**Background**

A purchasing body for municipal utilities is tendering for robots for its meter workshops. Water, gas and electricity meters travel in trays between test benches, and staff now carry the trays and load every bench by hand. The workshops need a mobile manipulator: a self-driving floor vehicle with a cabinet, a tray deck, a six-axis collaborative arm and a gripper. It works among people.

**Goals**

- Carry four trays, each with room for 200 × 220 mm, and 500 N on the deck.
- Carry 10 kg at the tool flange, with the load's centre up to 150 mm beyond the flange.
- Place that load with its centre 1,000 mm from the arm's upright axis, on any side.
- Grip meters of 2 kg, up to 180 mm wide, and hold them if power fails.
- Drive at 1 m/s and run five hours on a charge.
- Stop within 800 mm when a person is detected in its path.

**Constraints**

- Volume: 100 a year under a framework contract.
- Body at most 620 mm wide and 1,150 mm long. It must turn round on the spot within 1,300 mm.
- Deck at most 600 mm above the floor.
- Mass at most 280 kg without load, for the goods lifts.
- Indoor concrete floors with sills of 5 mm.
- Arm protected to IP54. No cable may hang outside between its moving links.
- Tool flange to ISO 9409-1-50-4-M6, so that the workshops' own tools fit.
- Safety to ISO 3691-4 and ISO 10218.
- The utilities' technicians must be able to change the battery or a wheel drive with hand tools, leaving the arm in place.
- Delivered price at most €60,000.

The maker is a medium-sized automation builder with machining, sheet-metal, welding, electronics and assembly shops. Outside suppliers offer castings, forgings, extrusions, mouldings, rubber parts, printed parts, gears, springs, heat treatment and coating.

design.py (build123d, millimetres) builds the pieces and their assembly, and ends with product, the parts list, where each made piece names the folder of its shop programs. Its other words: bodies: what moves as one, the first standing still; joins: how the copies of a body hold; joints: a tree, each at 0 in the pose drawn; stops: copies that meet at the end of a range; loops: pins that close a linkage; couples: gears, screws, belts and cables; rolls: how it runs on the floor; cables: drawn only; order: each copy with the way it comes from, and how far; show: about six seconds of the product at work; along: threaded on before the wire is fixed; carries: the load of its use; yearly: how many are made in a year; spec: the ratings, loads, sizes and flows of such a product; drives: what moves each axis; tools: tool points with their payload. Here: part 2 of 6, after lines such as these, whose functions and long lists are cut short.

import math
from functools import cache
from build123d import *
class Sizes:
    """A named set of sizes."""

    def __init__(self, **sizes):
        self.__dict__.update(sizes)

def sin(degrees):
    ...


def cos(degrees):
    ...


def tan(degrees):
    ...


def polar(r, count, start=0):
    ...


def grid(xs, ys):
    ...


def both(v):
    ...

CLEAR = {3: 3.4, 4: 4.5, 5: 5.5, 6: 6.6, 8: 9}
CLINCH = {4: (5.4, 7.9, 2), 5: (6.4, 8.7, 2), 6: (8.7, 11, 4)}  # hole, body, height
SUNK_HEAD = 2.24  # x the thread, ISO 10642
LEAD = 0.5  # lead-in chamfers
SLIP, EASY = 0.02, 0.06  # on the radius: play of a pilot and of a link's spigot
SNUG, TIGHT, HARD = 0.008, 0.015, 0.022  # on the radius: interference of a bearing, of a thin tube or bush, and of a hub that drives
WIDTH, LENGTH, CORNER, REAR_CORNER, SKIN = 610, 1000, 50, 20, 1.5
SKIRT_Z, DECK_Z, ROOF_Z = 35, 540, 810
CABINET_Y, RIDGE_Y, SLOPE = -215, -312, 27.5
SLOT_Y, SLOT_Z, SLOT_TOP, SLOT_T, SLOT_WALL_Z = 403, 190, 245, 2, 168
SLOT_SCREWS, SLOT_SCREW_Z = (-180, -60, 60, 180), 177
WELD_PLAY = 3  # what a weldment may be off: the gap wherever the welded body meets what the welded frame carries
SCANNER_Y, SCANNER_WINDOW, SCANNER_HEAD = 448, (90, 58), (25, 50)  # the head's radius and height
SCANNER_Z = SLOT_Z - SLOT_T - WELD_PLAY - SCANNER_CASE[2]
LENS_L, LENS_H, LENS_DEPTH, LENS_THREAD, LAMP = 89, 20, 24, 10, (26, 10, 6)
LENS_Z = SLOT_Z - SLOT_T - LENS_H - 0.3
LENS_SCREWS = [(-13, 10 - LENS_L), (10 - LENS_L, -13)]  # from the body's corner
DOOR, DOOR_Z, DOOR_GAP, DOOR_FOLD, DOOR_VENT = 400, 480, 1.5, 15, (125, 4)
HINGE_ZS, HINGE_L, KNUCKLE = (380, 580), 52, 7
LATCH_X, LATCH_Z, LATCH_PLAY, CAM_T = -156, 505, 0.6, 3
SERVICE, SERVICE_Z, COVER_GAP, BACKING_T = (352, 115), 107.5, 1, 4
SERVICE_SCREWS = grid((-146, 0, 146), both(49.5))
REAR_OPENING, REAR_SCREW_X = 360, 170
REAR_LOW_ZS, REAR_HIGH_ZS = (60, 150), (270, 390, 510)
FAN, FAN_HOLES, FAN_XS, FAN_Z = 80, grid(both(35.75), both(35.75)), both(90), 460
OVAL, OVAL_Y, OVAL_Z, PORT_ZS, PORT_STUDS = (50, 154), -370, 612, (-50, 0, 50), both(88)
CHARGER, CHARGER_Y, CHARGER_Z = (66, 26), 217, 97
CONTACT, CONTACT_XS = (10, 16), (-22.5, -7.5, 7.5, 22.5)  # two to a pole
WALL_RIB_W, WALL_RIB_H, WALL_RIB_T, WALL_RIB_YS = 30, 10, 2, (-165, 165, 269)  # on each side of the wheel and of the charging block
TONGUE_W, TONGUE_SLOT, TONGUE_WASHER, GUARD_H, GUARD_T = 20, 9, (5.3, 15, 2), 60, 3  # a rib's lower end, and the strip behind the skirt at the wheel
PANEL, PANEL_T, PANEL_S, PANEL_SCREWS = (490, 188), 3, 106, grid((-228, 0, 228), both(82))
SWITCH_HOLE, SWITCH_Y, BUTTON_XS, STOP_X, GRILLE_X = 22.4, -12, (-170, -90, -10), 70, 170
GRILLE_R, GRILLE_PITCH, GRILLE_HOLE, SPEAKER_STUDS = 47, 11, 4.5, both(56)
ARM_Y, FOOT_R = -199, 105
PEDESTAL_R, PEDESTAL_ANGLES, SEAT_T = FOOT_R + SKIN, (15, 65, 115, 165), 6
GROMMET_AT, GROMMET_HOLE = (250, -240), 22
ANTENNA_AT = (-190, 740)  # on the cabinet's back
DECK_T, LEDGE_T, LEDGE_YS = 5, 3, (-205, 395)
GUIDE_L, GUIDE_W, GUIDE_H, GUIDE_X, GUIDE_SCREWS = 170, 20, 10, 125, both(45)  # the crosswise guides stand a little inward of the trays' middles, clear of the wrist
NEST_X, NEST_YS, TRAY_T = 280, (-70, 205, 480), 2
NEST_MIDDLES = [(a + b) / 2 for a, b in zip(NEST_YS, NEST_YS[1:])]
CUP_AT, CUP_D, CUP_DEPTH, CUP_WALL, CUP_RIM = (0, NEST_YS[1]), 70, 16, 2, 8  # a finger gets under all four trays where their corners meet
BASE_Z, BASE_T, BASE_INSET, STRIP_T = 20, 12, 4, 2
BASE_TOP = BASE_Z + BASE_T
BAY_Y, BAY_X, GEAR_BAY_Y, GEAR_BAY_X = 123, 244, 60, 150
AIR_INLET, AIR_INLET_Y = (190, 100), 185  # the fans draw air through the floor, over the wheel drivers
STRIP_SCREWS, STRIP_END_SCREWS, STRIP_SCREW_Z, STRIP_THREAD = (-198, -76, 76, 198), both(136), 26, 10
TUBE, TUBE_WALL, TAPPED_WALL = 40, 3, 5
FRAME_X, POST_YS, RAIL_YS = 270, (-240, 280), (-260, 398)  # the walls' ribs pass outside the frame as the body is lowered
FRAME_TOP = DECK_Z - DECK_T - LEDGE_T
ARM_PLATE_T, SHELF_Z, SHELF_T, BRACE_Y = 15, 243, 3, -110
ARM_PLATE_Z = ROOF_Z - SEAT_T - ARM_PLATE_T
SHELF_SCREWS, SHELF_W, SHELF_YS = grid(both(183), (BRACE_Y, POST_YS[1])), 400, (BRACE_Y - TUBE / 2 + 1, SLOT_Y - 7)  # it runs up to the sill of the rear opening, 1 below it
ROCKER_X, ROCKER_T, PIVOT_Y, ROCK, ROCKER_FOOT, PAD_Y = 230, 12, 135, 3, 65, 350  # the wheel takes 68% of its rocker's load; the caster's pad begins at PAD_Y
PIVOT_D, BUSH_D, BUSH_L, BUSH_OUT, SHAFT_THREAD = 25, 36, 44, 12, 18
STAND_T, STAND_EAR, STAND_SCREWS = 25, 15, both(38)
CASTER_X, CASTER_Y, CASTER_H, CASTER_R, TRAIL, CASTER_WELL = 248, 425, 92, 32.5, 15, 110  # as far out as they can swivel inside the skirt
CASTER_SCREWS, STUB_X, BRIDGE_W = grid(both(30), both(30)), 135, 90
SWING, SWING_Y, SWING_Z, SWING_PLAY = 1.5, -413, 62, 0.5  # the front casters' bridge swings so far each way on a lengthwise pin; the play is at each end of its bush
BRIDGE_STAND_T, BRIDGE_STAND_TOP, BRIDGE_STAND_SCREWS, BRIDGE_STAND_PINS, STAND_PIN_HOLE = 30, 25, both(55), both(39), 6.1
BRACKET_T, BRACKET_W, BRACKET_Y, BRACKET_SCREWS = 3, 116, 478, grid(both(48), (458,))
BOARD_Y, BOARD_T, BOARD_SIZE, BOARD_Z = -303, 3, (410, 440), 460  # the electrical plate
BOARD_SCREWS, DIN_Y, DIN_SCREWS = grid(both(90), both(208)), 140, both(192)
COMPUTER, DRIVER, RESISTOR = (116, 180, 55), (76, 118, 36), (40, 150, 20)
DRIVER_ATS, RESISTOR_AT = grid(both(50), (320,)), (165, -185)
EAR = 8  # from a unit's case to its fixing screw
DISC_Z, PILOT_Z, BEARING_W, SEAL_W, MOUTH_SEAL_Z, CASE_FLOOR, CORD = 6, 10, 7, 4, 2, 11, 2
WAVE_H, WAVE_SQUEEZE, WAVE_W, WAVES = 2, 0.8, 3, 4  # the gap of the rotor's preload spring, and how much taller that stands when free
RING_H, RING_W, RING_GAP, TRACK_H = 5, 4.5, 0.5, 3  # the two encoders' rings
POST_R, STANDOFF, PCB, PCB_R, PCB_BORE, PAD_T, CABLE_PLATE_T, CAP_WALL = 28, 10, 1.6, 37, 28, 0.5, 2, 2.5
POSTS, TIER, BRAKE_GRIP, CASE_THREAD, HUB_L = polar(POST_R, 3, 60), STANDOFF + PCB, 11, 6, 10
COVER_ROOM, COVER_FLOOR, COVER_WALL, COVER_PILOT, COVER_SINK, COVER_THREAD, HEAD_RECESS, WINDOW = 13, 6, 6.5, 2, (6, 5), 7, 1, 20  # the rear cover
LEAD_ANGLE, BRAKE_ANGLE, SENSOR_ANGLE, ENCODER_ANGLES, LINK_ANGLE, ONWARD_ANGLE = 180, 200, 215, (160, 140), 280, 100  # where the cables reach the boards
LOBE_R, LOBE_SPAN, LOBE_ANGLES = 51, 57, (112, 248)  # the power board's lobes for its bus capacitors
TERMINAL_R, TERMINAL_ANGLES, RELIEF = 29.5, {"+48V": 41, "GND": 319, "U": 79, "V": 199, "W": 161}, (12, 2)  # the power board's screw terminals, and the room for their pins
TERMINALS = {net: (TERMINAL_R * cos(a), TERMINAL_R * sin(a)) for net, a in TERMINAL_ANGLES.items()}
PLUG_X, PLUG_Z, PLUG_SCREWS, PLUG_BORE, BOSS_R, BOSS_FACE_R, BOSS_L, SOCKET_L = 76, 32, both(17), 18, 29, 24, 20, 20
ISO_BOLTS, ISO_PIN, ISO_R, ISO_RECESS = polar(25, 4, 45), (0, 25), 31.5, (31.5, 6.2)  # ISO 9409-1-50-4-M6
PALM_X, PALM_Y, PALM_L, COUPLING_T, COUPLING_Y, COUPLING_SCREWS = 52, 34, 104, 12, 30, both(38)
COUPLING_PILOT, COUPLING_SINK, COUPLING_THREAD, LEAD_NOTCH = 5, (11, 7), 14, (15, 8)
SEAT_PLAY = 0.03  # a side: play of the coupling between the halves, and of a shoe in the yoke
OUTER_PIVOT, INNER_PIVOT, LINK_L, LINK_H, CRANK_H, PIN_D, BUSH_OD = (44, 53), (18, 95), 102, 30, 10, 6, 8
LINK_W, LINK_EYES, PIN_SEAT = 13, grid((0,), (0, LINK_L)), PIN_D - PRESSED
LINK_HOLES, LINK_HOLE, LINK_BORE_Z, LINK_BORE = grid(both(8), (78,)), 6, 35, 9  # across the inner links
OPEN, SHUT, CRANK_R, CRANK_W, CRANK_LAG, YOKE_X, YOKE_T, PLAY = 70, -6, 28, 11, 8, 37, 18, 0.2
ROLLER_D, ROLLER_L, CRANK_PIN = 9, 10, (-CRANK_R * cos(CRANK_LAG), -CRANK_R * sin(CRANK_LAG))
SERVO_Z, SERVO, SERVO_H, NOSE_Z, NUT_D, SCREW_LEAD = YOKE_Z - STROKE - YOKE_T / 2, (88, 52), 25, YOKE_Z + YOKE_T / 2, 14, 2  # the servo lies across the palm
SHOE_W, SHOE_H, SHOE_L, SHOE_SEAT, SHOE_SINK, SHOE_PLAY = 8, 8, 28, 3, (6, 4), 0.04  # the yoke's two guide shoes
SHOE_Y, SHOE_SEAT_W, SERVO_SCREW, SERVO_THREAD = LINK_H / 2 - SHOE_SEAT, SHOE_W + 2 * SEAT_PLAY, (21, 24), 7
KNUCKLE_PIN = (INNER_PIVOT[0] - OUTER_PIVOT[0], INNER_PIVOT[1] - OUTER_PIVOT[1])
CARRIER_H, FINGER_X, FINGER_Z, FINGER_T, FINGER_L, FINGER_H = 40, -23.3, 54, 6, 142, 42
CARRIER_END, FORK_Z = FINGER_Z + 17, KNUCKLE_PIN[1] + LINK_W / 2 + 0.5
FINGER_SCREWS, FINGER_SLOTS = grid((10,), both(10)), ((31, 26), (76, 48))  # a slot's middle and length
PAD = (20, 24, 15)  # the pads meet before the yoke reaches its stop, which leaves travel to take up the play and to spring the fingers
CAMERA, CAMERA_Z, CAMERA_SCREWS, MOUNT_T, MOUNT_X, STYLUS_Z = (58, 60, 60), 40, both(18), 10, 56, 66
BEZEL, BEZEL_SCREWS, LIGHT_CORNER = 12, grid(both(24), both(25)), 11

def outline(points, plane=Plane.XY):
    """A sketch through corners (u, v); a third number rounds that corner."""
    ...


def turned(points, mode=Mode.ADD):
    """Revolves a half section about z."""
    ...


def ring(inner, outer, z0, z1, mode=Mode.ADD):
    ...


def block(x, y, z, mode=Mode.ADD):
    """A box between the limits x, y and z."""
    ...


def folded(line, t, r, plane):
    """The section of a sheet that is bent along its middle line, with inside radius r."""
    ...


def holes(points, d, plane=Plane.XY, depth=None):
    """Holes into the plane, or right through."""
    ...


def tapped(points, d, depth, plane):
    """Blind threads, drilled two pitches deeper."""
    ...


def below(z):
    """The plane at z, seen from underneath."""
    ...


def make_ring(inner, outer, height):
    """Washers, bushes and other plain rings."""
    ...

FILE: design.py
def rotor_shaft_section(s):
    """Its nose runs through the flexspline into the nose seal. The incremental ring's seat is long, and the ring is glued on a feeler gauge."""
    r, bore, nose, start, end = s.shaft / 2, s.tube / 2 + 0.5, s.nose / 2 - 0.04, s.bearing_z - SEAL_W + 0.5, s.track_z + TRACK_H + 0.5
    cam, front, collar, hub = s.gear_z - s.spline, s.front_z + BEARING_W, s.stator_zs[0] + 2, r - 0.5 + HARD
    return [(bore, start), (nose, start, 0.3), (nose, cam), (hub, cam), (hub, s.gear_z - 1), (r + 0.005, s.gear_z - 1, 0.25), (r + 0.005, front), (r + 1.5, front), (r + 1.5, front + 1),
            (r + 2.5, front + 1), (r + 2.5, collar), (r + 1.5, collar), (r + 1.5, s.rear_z, 0.3), (r + 0.005, s.rear_z), (r + 0.005, s.case_z - 0.2, 0.25), (hub, s.case_z - 0.2), (hub, s.case_z + HUB_L),
            (r - 0.5 - SLIP, s.case_z + HUB_L), (r - 0.5 - SLIP, end, 0.3), (bore, end)]


@cache
def make_rotor_shaft(s):
    with BuildPart() as shaft:
        turned(rotor_shaft_section(s))
    return shaft.part


def race(bearing, play):
    _, bore, outside, w = bearing
    r, ridge = bore / 2 + 0.32 * (outside - bore) / 2 + play, w / 7
    return [(r, 0), (r, w / 2 - ridge), (r + ridge, w / 2), (r, w / 2 + ridge), (r, w)]


@cache
def make_bearing_inner(bearing):
    with BuildPart() as inner:
        turned([(bearing[1] / 2, bearing[3]), (bearing[1] / 2, 0), *race(bearing, 0)])
    return inner.part


@cache
def make_bearing_outer(bearing):
    with BuildPart() as outer:
        turned([(bearing[2] / 2, bearing[3]), (bearing[2] / 2, 0), *race(bearing, 0.05)])
    return outer.part


@cache
def make_wave_washer(s):
    """At its free height, about the middle of its gap."""
    t, outer = s.wave[0], s.bearing[2] / 2 - 0.15

    def wave(r):
        points = [(r * cos(a), r * sin(a), (WAVE_H + WAVE_SQUEEZE - t) / 2 * cos(WAVES * a) - t / 2) for a in [360 * k / 8 / WAVES for k in range(8 * WAVES)]]
        return Edge.make_spline(points, periodic=True, parameters=list(range(len(points) + 1)))

    with BuildPart() as washer:
        extrude(Face.make_surface_from_curves(wave(outer - WAVE_W), wave(outer)), t, (0, 0, 1))
    return washer.part


@cache
def make_brake(s):
    bore = s.shaft / 2 + 3.5
    with BuildPart() as brake:
        turned([(bore, s.case_z), (s.brake_r, s.case_z), (s.brake_r, s.brake_z, LEAD), (bore, s.brake_z)])
        ring(0, s.brake_bolt_r - 3, s.case_z + 2, s.case_z + 5, Mode.SUBTRACT)
        with Locations(Plane.XY.offset(s.brake_z)), Locations(*s.brake_bolts):
            CounterBoreHole(CLEAR[3] / 2, 3, s.brake_h - BRAKE_GRIP)
        holes(s.head_bolts, 3, Plane.XY.offset(s.brake_z), CASE_THREAD)
    return brake.part


@cache
def make_brake_disc(s):
    """Its hub is pressed up against the rear bearing's inner ring."""
    with BuildPart() as disc:
        ring(s.shaft / 2 - 0.5, s.shaft / 2 + 1.6, s.case_z, s.case_z + HUB_L)
        ring(s.shaft / 2, s.brake_bolt_r - 3.5, s.case_z + 2.2, s.case_z + 4.8)
    return disc.part


@cache
def make_read_head(s, bore):
    with BuildPart() as head:
        ring(bore / 2, s.head_r - SLIP, 0, PCB)
        holes(s.head_bolts, 3.2)
    return head.part


def make_incremental_ring(s):
    return make_ring(s.shaft - 1, 2 * s.head_r - 13, TRACK_H)


@cache
def make_absolute_ring(s):
    """Its set screw is reached through the cover's window."""
    bore = s.tube_bearing[1] / 2
    with BuildPart() as hub:
        ring(bore + SLIP, bore + RING_W, 0, RING_H)
        holes([(0, RING_H / 2)], 3, Plane.YZ.offset(bore + RING_W), RING_W + 1)
    return hub.part


def ring_place(s):
    return Pos(0, 0, s.head_z - PCB - RING_GAP - RING_H) * Rot(0, 0, LEAD_ANGLE)


def rear_cover_section(s):
    (inner, outer), rim, seat, shoulder = s.skirt, s.case_z - COVER_PILOT, s.tube_bearing[2] / 2 + SNUG, s.head_z + s.tube_bearing[3]
    return [(inner, rim, 0.3), (outer, rim, 0.3), (outer, s.roof_z), (s.cover_r, s.roof_z, 0.3), (s.cover_r, s.cover_z, LEAD), (seat - 1.2, s.cover_z, 0.3), (seat - 1.2, shoulder), (seat, shoulder),
            (seat, s.head_z, 0.3), (s.head_r, s.head_z), (s.head_r, s.roof_z), (inner, s.roof_z)]


@cache
def make_motor_cover(s):
    """It stands on the motor case, over the brake. It carries the tube's bearing and the absolute head in one turned seat, and leads the power board's heat into the housing."""
    top = Plane.XY.offset(s.cover_z)
    with BuildPart() as cover:
        turned(rear_cover_section(s))
        block((-s.cover_r - 1, 0), both(WINDOW / 2), (0, s.roof_z), Mode.SUBTRACT)  # all leads leave by this window
        with Locations(top), Locations(*s.cover_bolts):
            CounterBoreHole(CLEAR[3] / 2, COVER_SINK[0] / 2, COVER_SINK[1])
        holes(TERMINALS.values(), RELIEF[0], top, RELIEF[1])
        holes(s.head_bolts, 3, top, COVER_FLOOR)
        tapped(POSTS, 3, COVER_THREAD, top)
    return cover.part


@cache
def make_thermal_pad():
    with BuildPart() as pad:
        ring(PCB_BORE / 2 + 2, PCB_R, 0, PAD_T)
        holes(POSTS, 3.2)
        holes(TERMINALS.values(), RELIEF[0])
    return pad.part


@cache
def make_control_board():
    with BuildPart() as board:
        ring(PCB_BORE / 2, PCB_R, 0, PCB)
        holes(POSTS, 3.2)
    return board.part


@cache
def make_wrist_power_board():
    """The same outline; the tips of the terminals' screws pass through it."""
    with BuildPart() as board:
        add(make_control_board())
        holes(TERMINALS.values(), 3.2)
    return board.part


@cache
def make_power_board():
    """For J1 to J3. Two lobes carry the bus capacitors, which stand beside the control board."""
    with BuildPart() as board:
        with BuildSketch() as shape:
            for angle in LOBE_ANGLES:
                Polygon((0, 0), *[(2 * LOBE_R * cos(angle + a), 2 * LOBE_R * sin(angle + a)) for a in both(LOBE_SPAN / 2)], align=None)
            Circle(LOBE_R, mode=Mode.INTERSECT)
            Circle(PCB_R)
            fillet([v for v in shape.vertices() if abs(v.Y) > 1], 1.5)
            Circle(PCB_BORE / 2, mode=Mode.SUBTRACT)
        extrude(amount=PCB)
        holes([*POSTS, *TERMINALS.values()], 3.2)
    return board.part


@cache
def make_cable_plate():
    with BuildPart() as plate:
        with BuildSketch():
            Circle(POST_R + 5)
            Circle(10, mode=Mode.SUBTRACT)
            with PolarLocations(20, 3), Locations((0, -5), (0, 5)):  # for cable ties
                SlotOverall(7, 2.5, mode=Mode.SUBTRACT)
        extrude(amount=CABLE_PLATE_T)
        holes(POSTS, CLEAR[3])
    return plate.part


@cache
def make_arm_socket():
    with BuildPart() as socket_:
        with BuildSketch():
            RectangleRounded(43, 29, 5)
        extrude(amount=3)
        with BuildSketch():
            RectangleRounded(25, 27, 4)
        extrude(amount=SOCKET_L)
        with Locations(*[(x, y, SOCKET_L - 7) for x, y in grid(both(14), both(7))]):  # the locking lever's arms
            Box(3, 5, 14)
        holes([(x, 0) for x in PLUG_SCREWS], CLEAR[3], Plane.XY.offset(3), 3)
    return socket_.part


@cache
def make_arm_plug():
    with BuildPart() as plug:
        with BuildSketch():
            RectangleRounded(27, 27, 4)
        extrude(amount=34)
        with BuildSketch(Plane.XY.offset(36)):
            RegularPolygon(13, 6)
        extrude(amount=9)
        turned([(0, 34), (10.5, 34), (10.5, 58, 3), (0, 58)])
        block(both(6), (13.5, 17), (20, 30))
    return plug.part


@cache
def make_inline(d, length):
    """A coupling or a fuse holder on a cable, about its middle."""
    with BuildPart() as body:
        turned([(0, -length / 2), (d / 2 - 1, -length / 2, 1.5), (d / 2 - 1, -4), (d / 2, -4), (d / 2, 4), (d / 2 - 1, 4), (d / 2 - 1, length / 2, 1.5), (0, length / 2)])
    return body.part


@cache
def make_tool_socket():
    with BuildPart() as socket_:
        turned([(0, -8), (4, -8), (4, 0), (5.5, 0), (5.5, 3), (4.5, 3), (4.5, 12, 1), (0, 12)])
    return socket_.part


# ---------------------------------------------------------------- Gripper
TOP_VIEW = Plane((0, 0, 0), (1, 0, 0), (0, -1, 0))  # sketches in x and z


def coupling_side(side):
    return Plane((0, side * (COUPLING_Y - SEAT_PLAY), COUPLING_T / 2), (1, 0, 0), (0, side, 0))


@cache
def make_coupling():
    with BuildPart() as coupling:
        with BuildSketch():
            RectangleRounded(2 * PALM_X, 2 * (COUPLING_Y - SEAT_PLAY), 3)
            with Locations((-PALM_X, 0)):  # the way out for the servo's lead
                SlotOverall(2 * LEAD_NOTCH[0], LEAD_NOTCH[1], mode=Mode.SUBTRACT)
        extrude(amount=COUPLING_T)
        turned([(0, -COUPLING_PILOT), (ISO_RECESS[0] / 2 - SLIP, -COUPLING_PILOT, LEAD), (ISO_RECESS[0] / 2 - SLIP, 0), (0, 0)])
        with Locations(Plane.XY.offset(COUPLING_T)), Locations(*ISO_BOLTS):
            CounterBoreHole(CLEAR[6] / 2, COUPLING_SINK[0] / 2, COUPLING_SINK[1])
        holes([ISO_PIN], PIN_D + 0.1)
        for side in both(1):
            tapped([(x, 0) for x in COUPLING_SCREWS], 5, COUPLING_THREAD, coupling_side(side))
    return coupling.part


def servo_screw(x, y=SERVO_SCREW[0]):
    return Plane((x, y, SERVO_SCREW[1]), z_dir=(x, 0, 0))


PALM_PINS = [(side * x, z) for x, z in (OUTER_PIVOT, INNER_PIVOT) for side in both(1)]


@cache
def make_palm():
    """One of the two equal halves of the gripper's body. A shoe of the yoke runs in its hard-anodised, greased groove."""
    nose, (x, y) = INNER_PIVOT[0] - LINK_W / 2 - 3, [v / 2 + 0.1 for v in SERVO]
    groove, end = SHOE_W / 2 + SHOE_PLAY, NOSE_Z - YOKE_T + SHOE_L + 4
    with BuildPart() as palm:
        extrude(outline([(-PALM_X, 0.5), (PALM_X, 0.5), (PALM_X, 72, 10), (27, PALM_L, 8), (-27, PALM_L, 8), (-PALM_X, 72, 10)], TOP_VIEW), PALM_Y, (0, 1, 0))
        block(both(PALM_X), (0, COUPLING_Y), (0, COUPLING_T), Mode.SUBTRACT)
        extrude(outline([(-x, 0), (x, 0), (x, SERVO_Z, 5.5), (-x, SERVO_Z, 5.5)], TOP_VIEW), y, (0, 1, 0), mode=Mode.SUBTRACT)
        chamber = [(-60, SERVO_Z), (60, SERVO_Z), (60, 110), (nose, 110), (nose, NOSE_Z, 2), (-nose, NOSE_Z, 2), (-nose, 110), (-60, 110)]
        extrude(outline(chamber, TOP_VIEW), LINK_H / 2 + PLAY, (0, 1, 0), mode=Mode.SUBTRACT)
        block(both(x), (0, LINK_H / 2 + PLAY), (SERVO_Z - 6, SERVO_Z), Mode.SUBTRACT)
        extrude(outline([(-groove, SERVO_Z), (groove, SERVO_Z), (groove, end, 3.5), (-groove, end, 3.5)], TOP_VIEW), SHOE_Y + SHOE_H + 0.1, (0, 1, 0), mode=Mode.SUBTRACT)
        holes([SERVO_SCREW], CLEAR[5], Plane.YZ)
        holes(PALM_PINS, PIN_SEAT, TOP_VIEW)
        holes(grid(COUPLING_SCREWS, (COUPLING_T / 2,)), CLEAR[5], TOP_VIEW)
    return palm.part


@cache
def make_gripper_servo():
    """Its motor lies crosswise, beside the screw's thrust bearing, and drives it through a right-angle gear."""
    x, y = (v / 2 for v in SERVO)
    with BuildPart() as servo:
        extrude(outline([(-x, SERVO_Z - SERVO_H), (x, SERVO_Z - SERVO_H), (x, SERVO_Z, 6), (-x, SERVO_Z, 6)], TOP_VIEW), y, both=True)
        ring(0, 4.03, SERVO_Z - 16, SERVO_Z, Mode.SUBTRACT)
        ring(0, 8.05, SERVO_Z - 12.05, SERVO_Z - 5.95, Mode.SUBTRACT)
        for spot in grid(both(x), both(SERVO_SCREW[0])):
            holes([(0, 0)], 5, servo_screw(*spot), SERVO_THREAD)
    return servo.part


@cache
def make_lead_screw():
    with BuildPart() as screw:
        ring(0, 4, SERVO_Z - 15.5, NOSE_Z - 1)
        ring(0, 8, SERVO_Z - 12, SERVO_Z - 6)
    return screw.part


def yoke_slots():
    with BuildSketch(TOP_VIEW) as slots:
        with Locations(*grid(both(YOKE_X), (0,))):
            SlotCenterToCenter(2 * (YOKE_X - OUTER_PIVOT[0] + CRANK_R + 0.5), ROLLER_D + 0.1)
    return slots.sketch


@cache
def make_yoke():
    y, gap, root = LINK_H / 2, CRANK_H / 2 + 1.5, NUT_D / 2 + 2.5
    half = [(YOKE_X, -y), (YOKE_X, -gap), (root, -gap, 3.5), (root, gap, 3.5), (YOKE_X, gap), (YOKE_X, y)]
    with BuildPart() as yoke:
        extrude(outline(half + [(-p[0], -p[1], *p[2:]) for p in half]), YOKE_T / 2, both=True)
        Hole(NUT_D / 2)
        extrude(yoke_slots(), y, both=True, mode=Mode.SUBTRACT)
        for side in both(1):
            block(both(SHOE_SEAT_W / 2), (side * SHOE_Y, side * y), both(YOKE_T), Mode.SUBTRACT)
        holes([(0, 0)], 3, TOP_VIEW)
    return yoke.part


@cache
def make_yoke_shoe():
    """Flat, along x from its screw. Keyed into the yoke, it takes the moment of unequal jaw forces, so that the lead screw only pushes and pulls."""
    with BuildPart() as shoe:
        with BuildSketch() as shape:
            with Locations(((SHOE_L - YOKE_T) / 2, 0)):
                Rectangle(SHOE_L, SHOE_W)
            chamfer(shape.vertices(), LEAD)
        extrude(amount=SHOE_H)
        with Locations(Plane.XY.offset(SHOE_H)):
            CounterBoreHole(CLEAR[3] / 2, SHOE_SINK[0] / 2, SHOE_SINK[1])
    return shoe.part


def link_bar():
    with BuildSketch(TOP_VIEW) as bar:
        with Locations((0, LINK_L / 2)):
            SlotCenterToCenter(LINK_L, LINK_W, 90)
    return bar.sketch


@cache
def make_inner_link():
    with BuildPart() as link:
        extrude(link_bar(), LINK_H / 2, both=True)
        holes(LINK_EYES, BUSH_OD, TOP_VIEW)
        holes(LINK_HOLES, LINK_HOLE, Plane.YZ)
        holes([(0, LINK_BORE_Z)], LINK_BORE, Plane.YZ)
    return link.part


@cache
def make_outer_link():
    """Along z, with its crank toward the yoke."""
    with BuildPart() as link:
        with BuildSketch(TOP_VIEW) as crank:
            with Locations((CRANK_PIN[0] / 2, CRANK_PIN[1] / 2)):
                SlotCenterToCenter(CRANK_R, CRANK_W, CRANK_LAG)
            with Locations((0, LINK_L / 2)):
                SlotCenterToCenter(LINK_L, LINK_W, 90)
            fillet(crank.vertices().sort_by_distance((-LINK_W / 2, CRANK_W / 2, 0))[0], 7)
            fillet(crank.vertices().sort_by_distance((-LINK_W / 4, -CRANK_W / 2, 0))[0], 7)
        extrude(amount=CRANK_H / 2, both=True)
        extrude(link_bar(), LINK_H / 2, both=True)
        holes(LINK_EYES, BUSH_OD, TOP_VIEW)
        holes([CRANK_PIN], PIN_SEAT, TOP_VIEW)
    return link.part


@cache
def make_carrier():
    """The finger sits on its tongue, far enough inward for the pads to meet."""
    inner, end = KNUCKLE_PIN[0] - LINK_W / 2, CARRIER_END
    with BuildPart() as carrier:
        extrude(outline([(7.5, -7.5, 7), (7.5, 6, 7), (FINGER_X, FINGER_Z - 2.5, 7.5), (FINGER_X, end), (inner, end), (inner, KNUCKLE_PIN[1] - 4, 7), (-4.5, -7.5, 7)], TOP_VIEW), CARRIER_H / 2, both=True)
        block((-40, 10), both(LINK_H / 2 + PLAY), (-10, FORK_Z), Mode.SUBTRACT)
        holes([(0, 0), KNUCKLE_PIN], PIN_SEAT, TOP_VIEW)
        holes([(y, FINGER_Z + z) for z, y in FINGER_SCREWS], 4, Plane.YZ.offset(FINGER_X), 25)
    return carrier.part


@cache
def make_finger():
    """Flat, along x."""
    h = FINGER_H / 2
    with BuildPart() as finger:
        extrude(outline([(0, -h, 2), (FINGER_L - 30, -h, 10), (FINGER_L, 8 - h, 4), (FINGER_L, h - 8, 4), (FINGER_L - 30, h, 10), (0, h, 2)]), FINGER_T)
        with BuildSketch():
            for x, length in FINGER_SLOTS:
                with Locations(*grid((x,), both(9))):
                    SlotOverall(length, 7)
        extrude(amount=FINGER_T, mode=Mode.SUBTRACT)
        holes(FINGER_SCREWS, CLEAR[4])
    return finger.part


@cache
def make_pad():
    with BuildPart() as pad:
        with BuildSketch():
            RectangleRounded(*PAD[:2], 3)
        extrude(amount=PAD[2])
    return pad.part


MOUNT_L, MOUNT_SINK = 76, (8, 4.5)
STYLUS_SEAT = Plane((-MOUNT_X, STYLUS_Z, MOUNT_T / 2), z_dir=(-1, 0, 0))


@cache
def make_camera_mount():
    """Flat; its y runs along the tool."""
    with BuildPart() as mount:
        extrude(outline([(-MOUNT_X, 0.5, 4), (MOUNT_X, 0.5, 4), (MOUNT_X, MOUNT_L, 4), (-MOUNT_X, MOUNT_L, 4)]), MOUNT_T)
        holes([(x, COUPLING_T / 2) for x in COUPLING_SCREWS], CLEAR[5])
        with Locations(Plane.XY.offset(MOUNT_T)), Locations(*[(x, CAMERA_Z) for x in CAMERA_SCREWS]):
            CounterBoreHole(CLEAR[4] / 2, MOUNT_SINK[0] / 2, MOUNT_SINK[1])
        tapped([(0, 0)], 5, MOUNT_T, STYLUS_SEAT)
    return mount.part


@cache
def make_camera():
    """A case with a bezel, which four corner screws hold on."""
    w, h, length = CAMERA
    front = Plane((0, h / 2, length / 2))
    with BuildPart() as camera:
        with BuildSketch(front):
            RectangleRounded(w, h, 6)
        extrude(amount=-length)
        with BuildSketch(front.offset(-BEZEL)):
            Rectangle(w + 1, h + 1)
            RectangleRounded(w - 1.2, h - 1.2, 5.4, mode=Mode.SUBTRACT)
        extrude(amount=-0.8, mode=Mode.SUBTRACT)
        with BuildSketch(front):
            with Locations(*BEZEL_SCREWS):
                Circle(2.4)
                Circle(1.9, mode=Mode.SUBTRACT)
                RegularPolygon(0.75, 6, major_radius=False)
        extrude(amount=-1.5, mode=Mode.SUBTRACT)
        holes([(x, 0) for x in CAMERA_SCREWS], 4, TOP_VIEW, 8)
    return camera.part


@cache
def make_camera_front():
    w, h, length = CAMERA
    with BuildPart() as front:
        with BuildSketch(Plane((0, h / 2, length / 2))) as window:
            Rectangle(w - 3, h - 3)
            chamfer(window.vertices(), LIGHT_CORNER)
        extrude(amount=3)
        chamfer(front.edges().group_by(Axis.Z)[-1], 1)
    return front.part


@cache
def make_stylus():
    with BuildPart() as stylus:
        turned([(0, -8), (2.5, -8), (2.5, 0), (4.8, 0), (4.8, 36), (3, 38), (3, 103), (6, 105), (6, 119), (8.5, 121), (8.5, 150, 3), (0, 150)])
    return stylus.part


# ---------------------------------------------------------------- Body
HALF_W, HALF_L = WIDTH / 2, LENGTH / 2
FRONT, SIDE = Plane.XZ.offset(HALF_L), Plane.YZ.offset(HALF_W)
SLOPED = Plane((0, RIDGE_Y, ROOF_Z), (1, 0, 0), (0, -sin(SLOPE), cos(SLOPE)))  # the hood's face; y runs up the slope


def plan(inset, z=0, rear=REAR_CORNER, front=CORNER):
    """The body's outline from above."""
    with BuildSketch(Plane.XY.offset(z)) as sketch:
        Rectangle(WIDTH - 2 * inset, LENGTH - 2 * inset)
        fillet(sketch.vertices().group_by(Axis.Y)[0], front - inset)
        fillet(sketch.vertices().group_by(Axis.Y)[-1], rear - inset)
    return sketch.sketch


def under_hood(y):
    return ROOF_Z + (y - RIDGE_Y) * tan(SLOPE) - SKIN / cos(SLOPE)


@cache
def walls():
    """The body's walls, with all their openings; they are open at the back."""
    ridge, back, far = RIDGE_Y + SKIN * tan(SLOPE / 2), CABINET_Y - SKIN, HALF_L + 5
    side = [(-far, SKIRT_Z), (far, SKIRT_Z), (far, DECK_Z), (back, DECK_Z), (back, ROOF_Z - SKIN, SKIN), (ridge, ROOF_Z - SKIN, SKIN), (-far, under_hood(-far))]
    lens_x, lens_y = HALF_W - LENS_L, HALF_L - LENS_L
    with BuildPart() as bulk:
        extrude(plan(0), ROOF_Z)
        extrude(outline(side, Plane.YZ), WIDTH, both=True, mode=Mode.INTERSECT)
    outside = [face for face in bulk.faces() if abs(face.normal_at().Z) < 0.01 and abs(face.center().Y - back) > 0.01]
    with BuildPart() as shell:
        thicken(outside, -SKIN)
        block(both(REAR_OPENING / 2), (0, far), (0, ROOF_Z), Mode.SUBTRACT)
        for end in both(1):
            block(both(WIDTH), (end * SLOT_Y, end * far), (SLOT_Z - SLOT_T, SLOT_TOP), Mode.SUBTRACT)
            for hand in both(1):
                block((hand * lens_x, hand * WIDTH), (end * lens_y, end * far), (LENS_Z, SLOT_Z), Mode.SUBTRACT)
        with BuildSketch(FRONT):
            with Locations((0, DOOR_Z)):
                RectangleRounded(DOOR, DOOR, 1)
            with Locations(*[(DOOR / 2, z) for z in HINGE_ZS]):
                Rectangle(KNUCKLE, HINGE_L + 1)
            with Locations((0, SERVICE_Z)):
                RectangleRounded(*SERVICE, 2)
        extrude(amount=-SKIN, mode=Mode.SUBTRACT)
        with BuildSketch(SIDE):
            with Locations((OVAL_Y, OVAL_Z)):
                SlotOverall(OVAL[1], OVAL[0], 90)
            with Locations(*[(OVAL_Y, OVAL_Z + z) for z in PORT_STUDS]):
                Circle(1.5)
            with Locations((CHARGER_Y, CHARGER_Z)):
                Rectangle(CHARGER[0] - 4, CHARGER[1] - 4)
        extrude(amount=-SKIN, mode=Mode.SUBTRACT)
    return shell.part


APRON = (both(WIDTH), (-SLOT_Y, -LENGTH), (0, SLOT_Z))  # under the front slot, a blank of its own whose two seams are welded and ground flush


@cache
def shell_half(hand):
    """Each side is formed alone. The two meet above and below the door, in short seams that are ground flush."""
    with BuildPart() as shell:
        add(walls())
        block(*APRON, Mode.SUBTRACT)
        block((0, -hand * WIDTH), both(LENGTH), (0, ROOF_Z), Mode.SUBTRACT)
    return shell.part


def make_shell():
    return shell_half(1)


def make_left_shell():
    return shell_half(-1)


@cache
def make_apron():
    with BuildPart() as apron:
        add(walls())
        block(*APRON, Mode.INTERSECT)
    return apron.part


# The middle lines (y, z) of the folded sheets.
HOOD_RUN = (HALF_L + RIDGE_Y - 0.1) / cos(SLOPE)
HOOD_LINE = [tuple(SLOPED.from_local_coords((0, -HOOD_RUN, -SKIN / 2)))[1:], (RIDGE_Y + SKIN / 2 * tan(SLOPE / 2), ROOF_Z - SKIN / 2), (CABINET_Y - SKIN / 2, ROOF_Z - SKIN / 2), (CABINET_Y - SKIN / 2, DECK_Z)]
SLOT_ROOF_LINE, SLOT_FLOOR_LINE = ([(y, SLOT_WALL_Z), (y, z), (HALF_L, z)] for y, z in ((SLOT_Y - SLOT_T / 2, SLOT_TOP + SLOT_T / 2), (SLOT_Y + SLOT_T / 2, SLOT_Z - SLOT_T / 2)))
DOOR_HALF = DOOR / 2 - DOOR_GAP
DOOR_LINE = [(DOOR_FOLD, SKIN / 2 - DOOR_HALF), (SKIN / 2, SKIN / 2 - DOOR_HALF), (SKIN / 2, DOOR_HALF - SKIN / 2), (DOOR_FOLD, DOOR_HALF - SKIN / 2)]
BRACKET_LINE = [(SCANNER_Y - 3, BASE_TOP + BRACKET_T / 2), (BRACKET_Y - BRACKET_T / 2, BASE_TOP + BRACKET_T / 2), (BRACKET_Y - BRACKET_T / 2, SCANNER_Z - BRACKET_T / 2), (SCANNER_Y - 30, SCANNER_Z - BRACKET_T / 2)]

@cache
def make_hood():
    """Slope, roof and back wall of the cabinet. It clears the arm's foot, so that the body lifts off the wheels with the arm standing."""
    with BuildPart() as hood:
        extrude(folded(HOOD_LINE, SKIN, SKIN, Plane.YZ), HALF_W, both=True)
        block(both(PEDESTAL_R + WELD_PLAY), (CABINET_Y - 3 * SKIN, 0), (0, ROOF_Z), Mode.SUBTRACT)
        with BuildSketch(SLOPED):
            with Locations((0, CORNER / cos(SLOPE) - HOOD_RUN)):
                Rectangle(WIDTH + 2, 2 * CORNER, align=(Align.CENTER, Align.MAX))
                Rectangle(WIDTH - 2 * CORNER, 4 * CORNER, mode=Mode.SUBTRACT)
                with Locations(*grid(both(HALF_W - CORNER), (0,))):
                    Ellipse(CORNER, CORNER / cos(SLOPE), mode=Mode.SUBTRACT)
            with Locations((0, -PANEL_S)):
                RectangleRounded(PANEL[0] - 30, PANEL[1] - 48, 8)
                with Locations(*PANEL_SCREWS):
                    Circle(CLINCH[4][0] / 2)
        extrude(amount=-SKIN, mode=Mode.SUBTRACT)
        with BuildSketch(Plane.XY.offset(ROOF_Z)):
            with Locations((0, ARM_Y)):
                Circle(FOOT_R + WELD_PLAY)
            with Locations(GROMMET_AT):
                Circle(GROMMET_HOLE / 2)
        extrude(amount=-SKIN, mode=Mode.SUBTRACT)
        holes([ANTENNA_AT], SWITCH_HOLE, Plane.XZ.offset(SKIN - CABINET_Y), SKIN)
    return hood.part


def pedestal_screws(r, z):
    """The planes of the cover's screws, facing out from the arm's axis."""
    return [Plane((r * cos(a), r * sin(a), z), z_dir=(cos(a), sin(a), 0)) for a in PEDESTAL_ANGLES]


@cache
def make_pedestal_cover():
    """Screwed to the arm plate's rim."""
    leg = CABINET_Y - SKIN - ARM_Y
    with BuildPart() as cover:
        with BuildSketch():
            Circle(PEDESTAL_R)
            Circle(PEDESTAL_R - SKIN, mode=Mode.SUBTRACT)
            Rectangle(WIDTH, WIDTH, align=(Align.CENTER, Align.MAX), mode=Mode.SUBTRACT)
            with Locations(*grid(both(PEDESTAL_R - SKIN / 2), (leg / 2,))):
                Rectangle(SKIN, -leg)
        extrude(amount=ROOF_Z - DECK_Z)
        for plane in pedestal_screws(PEDESTAL_R, ARM_PLATE_Z + ARM_PLATE_T / 2 - DECK_Z):
            holes([(0, 0)], 5.5, plane, 2 * SKIN)
    return cover.part


@cache
def make_slot_roof(radius):
    """Roof and back wall of a scanner slot, drawn toward +y."""
    with BuildPart() as roof:
        extrude(folded(SLOT_ROOF_LINE, SLOT_T, SLOT_T, Plane.YZ), HALF_W, both=True)
        extrude(plan(SKIN, 0, radius), ROOF_Z, mode=Mode.INTERSECT)
        holes([(x, SLOT_SCREW_Z) for x in SLOT_SCREWS], CLEAR[4], Plane.XZ)
    return roof.part


def corner(hand, end):
    """A corner of the body's box; x and y point out of it."""
    return Pos(hand * HALF_W, end * HALF_L, 0) * Rot(0, 0, {(1, 1): 0, (-1, 1): 90, (-1, -1): 180, (1, -1): 270}[hand, end])


@cache
def make_slot_floor(radius):
    with BuildPart() as floor:
        extrude(folded(SLOT_FLOOR_LINE, SLOT_T, SLOT_T, Plane.YZ), HALF_W, both=True)
        extrude(plan(0, 0, radius), ROOF_Z, mode=Mode.INTERSECT)
        for hand in both(1):
            block((hand * (HALF_W - 5), hand * WIDTH), (0, SLOT_Y + 2 * SLOT_T), (0, SLOT_Z), Mode.SUBTRACT)
            holes(LENS_SCREWS, CLEAR[3], Plane(corner(hand, 1)))
        with BuildSketch(Plane.XY.offset(SLOT_Z)):
            with Locations((0, SCANNER_Y)):
                RectangleRounded(*SCANNER_WINDOW, 2)
        extrude(amount=-SLOT_T, mode=Mode.SUBTRACT)
        holes([(x, SLOT_SCREW_Z) for x in SLOT_SCREWS], CLINCH[4][0], Plane.XZ)
    return floor.part


@cache
def make_lens(radius):
    leg, inner = LENS_L - 0.3, -LENS_DEPTH
    with BuildPart() as lens:
        extrude(outline([(0, -leg), (0, 0, radius), (-leg, 0), (-leg, inner), (inner - 22, inner), (inner, inner - 22), (inner, -leg)]), -LENS_H, (0, 0, 1))
        tapped(LENS_SCREWS, 3, LENS_THREAD, Plane.XY)
    return lens.part


@cache
def make_lamp():
    with BuildPart() as lamp:
        with BuildSketch():
            RectangleRounded(*LAMP[:2], 2)
        extrude(amount=LAMP[2])
    return lamp.part


@cache
def make_door():
    """Its face lies in y = 0."""
    with BuildPart() as door:
        extrude(folded(DOOR_LINE, SKIN, SKIN, Plane.YZ), DOOR_HALF, both=True)
        holes([(LATCH_X, LATCH_Z - DOOR_Z)], SWITCH_HOLE, Plane.XZ)
        block(both(DOOR_VENT[0] / 2), (0, DOOR_VENT[1]), (-DOOR_HALF, DOOR_VENT[1] - DOOR_HALF), Mode.SUBTRACT)  # the air slit in its lower edge
        for z in HINGE_ZS:
            block((DOOR / 2 - KNUCKLE / 2 - DOOR_GAP, DOOR), (0, SKIN), (z - DOOR_Z - HINGE_L / 2 - 0.5, z - DOOR_Z + HINGE_L / 2 + 0.5), Mode.SUBTRACT)
    return door.part


@cache
def make_hinge_fixed():
    r, third = KNUCKLE / 2, HINGE_L / 6
    with BuildPart() as leaf:
        block((r + 0.2, 22), (SKIN, SKIN + 2), both(HINGE_L / 2))
        for z in ((-HINGE_L / 2, -third), (third, HINGE_L / 2)):
            ring(0, r, *z)
            block((0, r + 1), (SKIN, SKIN + 2), z)
        ring(0, 1.5, -third, third)
    return leaf.part


@cache
def make_hinge_moving():
    r, third = KNUCKLE / 2, HINGE_L / 6 - 0.1
    with BuildPart() as leaf:
        block((-22, -r - 0.2), (SKIN, SKIN + 2), both(HINGE_L / 2))
        block((-r - 1, -1.6), (SKIN, SKIN + 2), both(third))
        ring(1.54, r, -third, third)
    return leaf.part


CAM_Z = -SKIN - BACKING_T - LATCH_PLAY  # the cam passes behind the door stop


@cache
def make_latch_body():
    """On the door's face, z outward."""
    with BuildPart() as body:
        with BuildSketch():
            with Locations((0, -40)):
                RectangleRounded(30, 120, 8)
        extrude(amount=4)
        ring(0, 11, -4.4, 0)
        ring(0, 5.04, -5, 5, Mode.SUBTRACT)
        extrude(outline([(-1.5, -1.5), (9, -1.5), (9, 9), (-1.5, 9)], Plane.XY.offset(1)), 3, (0, 0, 1), mode=Mode.SUBTRACT)  # a quarter turn for the spindle's lug
    return body.part


@cache
def make_latch_handle():
    with BuildPart() as handle:
        with BuildSketch(Plane.XY.offset(4.1)):
            with Locations((0, -38)):
                RectangleRounded(20, 102, 8)
        extrude(amount=6)
        chamfer(handle.edges().group_by(Axis.Z)[-1], 1.5)
        ring(0, 5, CAM_Z, 4.1)
        block((0, 8), both(1.5), (1.2, 4.1))
        block(both(3.5), both(3.5), (CAM_Z - CAM_T + 0.2, CAM_Z))
        holes([(0, 0)], 4, below(CAM_Z - CAM_T + 0.2), 8)
    return handle.part


@cache
def make_latch_cam():
    with BuildPart() as cam:
        with BuildSketch(Plane.XY.offset(CAM_Z - CAM_T)):
            with Locations((-18, 0)):
                SlotOverall(56, 18)
            Rectangle(7.1, 7.1, mode=Mode.SUBTRACT)
        extrude(amount=CAM_T)
    return cam.part


@cache
def make_plate(w, h, t, r=2, points=(), d=0):
    """A flat rectangle about the origin, with holes."""
    with BuildPart() as plate:
        with BuildSketch():
            RectangleRounded(w, h, r)
        extrude(amount=t)
        if points:
            holes(points, d)
    return plate.part


def make_door_stop():
    return make_plate(30, DOOR - 60, BACKING_T)


def make_service_cover():
    return make_plate(SERVICE[0] - 2 * COVER_GAP, SERVICE[1] - 2 * COVER_GAP, SKIN, 1.5, tuple(SERVICE_SCREWS), CLEAR[4])


@cache
def make_service_frame():
    with BuildPart() as frame:
        with BuildSketch():
            RectangleRounded(SERVICE[0] + 18, SERVICE[1] + 20, 3)
            RectangleRounded(SERVICE[0] - 32, SERVICE[1] - 32, 5, mode=Mode.SUBTRACT)
        extrude(amount=BACKING_T)
        holes(SERVICE_SCREWS, 4)
    return frame.part


REAR_LOW = Sizes(zs=REAR_LOW_ZS, z0=SKIRT_Z, z1=SLOT_Z - SLOT_T)
REAR_HIGH = Sizes(zs=REAR_HIGH_ZS, z0=SLOT_TOP, z1=DECK_Z)


def middle(cover):
    return (cover.zs[0] + cover.zs[-1]) / 2


def strip_holes(cover):
    return tuple((REAR_SCREW_X - REAR_OPENING / 2, z - middle(cover)) for z in cover.zs)


def make_rear_strip(cover):
    """Behind the edge of the rear opening."""
    return make_plate(40, cover.zs[-1] - cover.zs[0] + 24, BACKING_T, 2, strip_holes(cover), 4)


@cache
def make_rear_cover(cover):
    with BuildPart() as plate:
        with BuildSketch():
            with Locations((0, (cover.z0 + cover.z1) / 2)):
                RectangleRounded(REAR_OPENING - 2 * COVER_GAP, cover.z1 - cover.z0 - 0.5, 1.5)
            if cover is REAR_HIGH:
                for y, length in ((0, 72), (10, 68), (20, 58), (30, 36)):
                    with Locations(*grid(FAN_XS, {FAN_Z - y, FAN_Z + y})):
                        SlotOverall(length, 6, mode=Mode.SUBTRACT)
                with Locations(*grid(FAN_XS, (FAN_Z,))), Locations(*FAN_HOLES):
                    Circle(CLEAR[4] / 2, mode=Mode.SUBTRACT)
        extrude(amount=SKIN)
        holes(grid(both(REAR_SCREW_X), cover.zs), CLEAR[4])
    return plate.part


@cache
def make_fan():
    with BuildPart() as fan:
        with BuildSketch():
            RectangleRounded(FAN, FAN, 4)
            Circle(FAN / 2 - 2, mode=Mode.SUBTRACT)
            Circle(16)
            with PolarLocations(27, 7):
                Rectangle(26, 5, rotation=20)
        extrude(amount=25)
        holes(FAN_HOLES, 4)
    return fan.part


GRILLE = [(GRILLE_X + GRILLE_PITCH * (i + j / 2), SWITCH_Y + GRILLE_PITCH * j * sin(60)) for j in range(-4, 5) for i in range(-7, 8)
          if math.hypot(i + j / 2, j * sin(60)) * GRILLE_PITCH < GRILLE_R + 3]


@cache
def make_panel():
    with BuildPart() as panel:
        with BuildSketch():
            RectangleRounded(*PANEL, 12)
            with Locations(*GRILLE):
                Circle(GRILLE_HOLE / 2, mode=Mode.SUBTRACT)
        extrude(amount=PANEL_T)
        holes(PANEL_SCREWS, CLEAR[4])
        holes(grid((*BUTTON_XS, STOP_X), (SWITCH_Y,)), SWITCH_HOLE)
        holes(SPEAKER_AT, 3)
    return panel.part


SPEAKER_AT = [(GRILLE_X + d * cos(45), SWITCH_Y + d * sin(45)) for d in SPEAKER_STUDS]


@cache
def make_speaker():
    with BuildPart() as speaker:
        turned([(0, -30), (22, -30), (22, -17), (40, -5), (43, -2), (43, 0), (38, 0), (12, -12), (0, -9)])
        with BuildSketch(Plane.XY.offset(-2)):
            SlotCenterToCenter(2 * SPEAKER_STUDS[1], 12, 45)
            Circle(42, mode=Mode.SUBTRACT)
        extrude(amount=2)
        holes(polar(SPEAKER_STUDS[1], 2, 45), CLEAR[3])
    return speaker.part


@cache
def make_button():
    with BuildPart() as button:
        turned([(0, -36), (9, -36), (9, -16), (11, -16), (11, 0), (14.5, 0), (14.5, 10, 1), (0, 10)])
    return button.part


@cache
def make_button_cap():
    with BuildPart() as cap:
        turned([(0, 10), (14, 10), (14, 14, 2), (0, 14)])
    return cap.part


@cache
def make_stop_button():
    with BuildPart() as button:
        turned([(0, -42), (10, -42), (10, -16), (11, -16), (11, 0), (15, 0), (15, 12, 1.5), (10, 12), (10, 20), (0, 20)])
    return button.part


@cache
def make_mushroom():
    with BuildPart() as head:
        revolve(outline([(0, 20), (17, 20), (20, 22), (20, 31, 4), (8, 33), (0, 33)], Plane.XZ), Axis.Z)
    return head.part


@cache
def make_port():
    with BuildPart() as port:
        turned([(0, -16), (11, -16), (11, 0), (14, 0), (14, 3.5, 1), (9, 3.5), (9, 1), (0, 1)])
    return port.part


@cache
def make_antenna():
    with BuildPart() as puck:
        turned([(0, -10), (11, -10), (11, 0), (24, 0), (22, 16, 3), (0, 16)])
    return puck.part


@cache
def make_port_plate():
    with BuildPart() as plate:
        with BuildSketch():
            RectangleRounded(OVAL[0] + 14, 2 * PORT_STUDS[1] + 16, 8)
        extrude(amount=SLOT_T)
        holes(grid((0,), PORT_ZS), SWITCH_HOLE)
        holes(grid((0,), PORT_STUDS), CLEAR[3])
    return plate.part


@cache
def make_charger():
    w, h = CHARGER[0] / 2, CHARGER[1] / 2
    with BuildPart() as contacts:
        block(both(w), both(h), (0, 1.5))
        block(both(w - 2.1), both(h - 2.1), (-6, 0))
        for side in both(1):
            extrude(outline([(side * (w - 2.2), -SKIN), (side * (w - 1.6), -SKIN), (side * (w - 2.2), -5)], Plane.XZ), 5, both=True)
        for x in CONTACT_XS:
            block((x - CONTACT[0] / 2, x + CONTACT[0] / 2), both(CONTACT[1] / 2), (0.7, 1.5), Mode.SUBTRACT)
    return contacts.part


def make_charge_pad():
    return make_plate(*CONTACT, 1, 1)


@cache
def make_grommet():
    r = GROMMET_HOLE / 2
    with BuildPart() as grommet:
        turned([(7, -14), (r - 1.5, -14), (r + 0.4, -SKIN), (r, -SKIN), (r, 0), (r + 2.5, 0), (r + 2.5, 2, 1), (7, 2)])
    return grommet.part


GUIDES = ([Pos(x, y) * Rot(0, 0, 90) for x in (-NEST_X, NEST_X, 0) for y in NEST_MIDDLES] + [Pos(x, y) for x, y in grid(both(GUIDE_X), NEST_YS)])
GUIDE_HOLES = [tuple((at * Pos(x, 0)).position)[:2] for at in GUIDES for x in GUIDE_SCREWS]
DECK_SCREWS = GUIDE_HOLES[:8]  # the outer guides' screws go on into the frame


@cache
def make_deck():
    with BuildPart() as deck:
        with BuildSketch():
            add(plan(SKIN + WELD_PLAY))
            with Locations((0, CABINET_Y + WELD_PLAY)):
                Rectangle(WIDTH, LENGTH, align=(Align.CENTER, Align.MAX), mode=Mode.SUBTRACT)
            with Locations((0, ARM_Y - 10)):
                SlotCenterToCenter(20, 2 * (PEDESTAL_R + WELD_PLAY), 90, mode=Mode.SUBTRACT)
        extrude(amount=DECK_T)
        holes(DECK_SCREWS, CLEAR[5])
        holes(GUIDE_HOLES[8:], 5)
        holes([CUP_AT], CUP_D)
    return deck.part


@cache
def make_finger_cup():
    """It closes the deck's finger hole from below."""
    r, outer, floor = CUP_D / 2, CUP_D / 2 + CUP_WALL, -CUP_DEPTH - CUP_WALL
    with BuildPart() as cup:
        revolve(outline([(0, floor), (outer, floor, 8), (outer, -CUP_WALL), (outer + CUP_RIM, -CUP_WALL), (outer + CUP_RIM, 0), (r, 0), (r, -CUP_DEPTH, 6), (0, -CUP_DEPTH)], Plane.XZ), Axis.Z)
    return cup.part


GUIDE_SECTION = [(-GUIDE_W / 2, 0), (GUIDE_W / 2, 0), (GUIDE_W / 2, 5), (GUIDE_W / 2 - 3, GUIDE_H), (3 - GUIDE_W / 2, GUIDE_H), (-GUIDE_W / 2, 5)]


@cache
def make_guide():
    with BuildPart() as guide:
        extrude(outline(GUIDE_SECTION, Plane.YZ), GUIDE_L / 2, both=True)
        with Locations(Plane.XY.offset(GUIDE_H)), Locations(*grid(GUIDE_SCREWS, (0,))):
            CounterSinkHole(CLEAR[5] / 2, SUNK_HEAD * 5 / 2, counter_sink_angle=90)
    return guide.part


def make_tray():
    return make_plate(NEST_X - GUIDE_W - 1, NEST_YS[1] - NEST_YS[0] - GUIDE_W - 1, TRAY_T, 8)


LEDGE_W, LEDGE_MIDDLE = HALF_W - SKIN - FRAME_X + TUBE / 2, sum(LEDGE_YS) / 2
LEDGE_X = HALF_W - SKIN - LEDGE_W / 2
RAIL_HOLES = [y for x, y in DECK_SCREWS if x > 0]


def make_ledge():
    """Welded inside the shell."""
    return make_plate(LEDGE_W, LEDGE_YS[1] - LEDGE_YS[0] + 20, LEDGE_T, 2, tuple((NEST_X - LEDGE_X, y - LEDGE_MIDDLE) for y in RAIL_HOLES), 6 + 2 * WELD_PLAY)


TONGUE_X, RIB_WEB, RIB_LEG = HALF_W - SKIN - WALL_RIB_H, WALL_RIB_T / 2, (WALL_RIB_W - WALL_RIB_T) / 2
WALL_RIB_LINE = [(WALL_RIB_H, -RIB_LEG), (RIB_WEB, -RIB_LEG), (RIB_WEB, RIB_LEG), (WALL_RIB_H, RIB_LEG)]


@cache
def make_wall_rib():
    """A channel, welded by its legs inside a side wall. Its web runs on below the skirt as a forked tongue, which is screwed to the base plate's edge.."""
    with BuildPart() as rib:
        extrude(folded(WALL_RIB_LINE, WALL_RIB_T, WALL_RIB_T, Plane.XY.offset(SKIRT_Z)), FRAME_TOP - SKIRT_Z, (0, 0, 1))
        block((0, WALL_RIB_T), both(TONGUE_W / 2), (BASE_Z, SKIRT_Z))
        with BuildSketch(Plane.YZ):
            with Locations((0, BASE_Z)):
                SlotCenterToCenter(2 * (STRIP_SCREW_Z + 1 - BASE_Z), TONGUE_SLOT, 90)
        extrude(amount=WALL_RIB_T, mode=Mode.SUBTRACT)
    return rib.part


def make_wheel_guard():
    """It doubles the skirt from rib to rib, beside the tyre."""
    return make_plate(WALL_RIB_YS[1] - WALL_RIB_YS[0] - WALL_RIB_W, GUARD_H, GUARD_T)


STAND_X = ROCKER_X + ROCKER_T + BUSH_OUT - BUSH_L - 0.2 - STAND_T / 2
PIVOT_X = ROCKER_X + ROCKER_T + BUSH_OUT + 0.2
STAND_HOLES = [(x, PIVOT_Y + y) for x, y in grid(both(STAND_X), STAND_SCREWS)]
BRIDGE_STAND_Y = SWING_Y - BUSH_L / 2 + BUSH_OUT + BRIDGE_STAND_T / 2
BRIDGE_STAND_HOLES, STAND_PIN_SEATS = grid(BRIDGE_STAND_SCREWS, (BRIDGE_STAND_Y,)), grid(BRIDGE_STAND_PINS, (BRIDGE_STAND_Y,))
DRIVER_HOLES = [(x, y + d) for x, y in DRIVER_ATS for d in both(DRIVER[1] / 2 + EAR)]
RESISTOR_HOLES = [(RESISTOR_AT[0], RESISTOR_AT[1] + d) for d in both(RESISTOR[1] / 2 + EAR)]
BRACKET_HOLES = [(end * x, end * y) for end in both(1) for x, y in BRACKET_SCREWS]


def strip_plane(end):
    return Plane((0, end * (HALF_L - BASE_INSET), STRIP_SCREW_Z), (1, 0, 0), (0, end, 0))


def edge_plane(hand, x=HALF_W - BASE_INSET):
    """A side of the base plate; its own x runs to the rear."""
    return Plane((hand * x, 0, STRIP_SCREW_Z), (0, 1, 0), (hand, 0, 0))


@cache
def make_base_plate():
    with BuildPart() as plate:
        with BuildSketch(Plane.XY.offset(BASE_Z)):
            add(plan(BASE_INSET))
            with Locations(*grid(both(HALF_W), both(CASTER_Y))):
                SlotCenterToCenter(2 * (HALF_W - CASTER_X), CASTER_WELL, mode=Mode.SUBTRACT)
            for x, y in ((BAY_X, BAY_Y), (GEAR_BAY_X, GEAR_BAY_Y)):
                with Locations(*grid(both(x + 100), (0,))):
                    RectangleRounded(200, 2 * y, 8, mode=Mode.SUBTRACT)
            with Locations(*grid(both(HALF_W), WALL_RIB_YS)):
                RectangleRounded(2 * (HALF_W - TONGUE_X), WALL_RIB_W, 2, mode=Mode.SUBTRACT)
            with Locations((0, AIR_INLET_Y)):
                RectangleRounded(*AIR_INLET, 20, mode=Mode.SUBTRACT)
        extrude(amount=BASE_T)
        holes(STAND_HOLES + BRIDGE_STAND_HOLES, 8)
        holes(STAND_PIN_SEATS, PIN_SEAT)
        holes(DRIVER_HOLES + RESISTOR_HOLES + BRACKET_HOLES, 5)
        for end in both(1):
            tapped(grid(STRIP_SCREWS, (0,)), 4, STRIP_THREAD, strip_plane(end))
        for hand in both(1):
            tapped(grid(STRIP_END_SCREWS, (0,)), 4, STRIP_THREAD, edge_plane(hand))
            tapped(grid(WALL_RIB_YS, (0,)), 5, STRIP_THREAD, edge_plane(hand, TONGUE_X))
    return plate.part


@cache
def make_kick_strip(radius):
    with BuildPart() as strip:
        extrude(plan(BASE_INSET - STRIP_T, BASE_Z, radius), SKIRT_Z - BASE_Z - 0.5)
        extrude(plan(BASE_INSET, 0, radius), SKIRT_Z, mode=Mode.SUBTRACT)
        block(both(WIDTH), (-LENGTH, BAY_Y), (0, SKIRT_Z), Mode.SUBTRACT)
        holes(grid(STRIP_SCREWS, (STRIP_SCREW_Z,)), CLEAR[4], Plane.XZ)
        holes([(STRIP_END_SCREWS[1], STRIP_SCREW_Z)], CLEAR[4], Plane.YZ)
    return strip.part


def tube_section(stations):
    """Wall and corner radius; a tube that is tapped has a wall as thick as its screws."""
    wall = TAPPED_WALL if stations else TUBE_WALL
    return wall, wall + 1


@cache
def make_tube(length, stations=()):
    """Square tube along z from 0, with M5 threads in its +x wall. These are made after welding, through a jig that stands on the base plate."""
    wall, r = tube_section(stations)
    with BuildPart() as tube:
        with BuildSketch():
            RectangleRounded(TUBE, TUBE, r)
            RectangleRounded(TUBE - 2 * wall, TUBE - 2 * wall, r - wall, mode=Mode.SUBTRACT)
        extrude(amount=length)
        if stations:
            holes(stations, 5, Plane.YZ.offset(TUBE / 2), wall + 1)
    return tube.part


CROSS_L = 2 * FRAME_X - TUBE
TUBES = {  # length, threads (across, along)
    "Post": (FRAME_TOP - TUBE - BASE_TOP, ()),
    "Front column": (ARM_PLATE_Z - BASE_TOP, tuple((0, BOARD_Z + y - BASE_TOP) for y in sorted({y for _, y in BOARD_SCREWS}))),
    "Rear column": (ARM_PLATE_Z - BASE_TOP, ()),
    "Long rail": (RAIL_YS[1] - RAIL_YS[0], tuple((NEST_X - FRAME_X, y - RAIL_YS[0]) for y in RAIL_HOLES)),
    "Left long rail": (RAIL_YS[1] - RAIL_YS[0], tuple((FRAME_X - NEST_X, y - RAIL_YS[0]) for y in RAIL_HOLES)),
    "Cross rail": (CROSS_L, ()),
    "Shelf rail": (CROSS_L, tuple((0, CROSS_L / 2 + x) for x, _ in SHELF_SCREWS[:2])),
    "Stub": (SWING_Z + (CASTER_H - SWING_Z) / cos(SWING) - (STUB_X + TUBE / 2) * tan(SWING) - BASE_TOP, ()),  # the caster bridge lands on it at the end of its swing
}
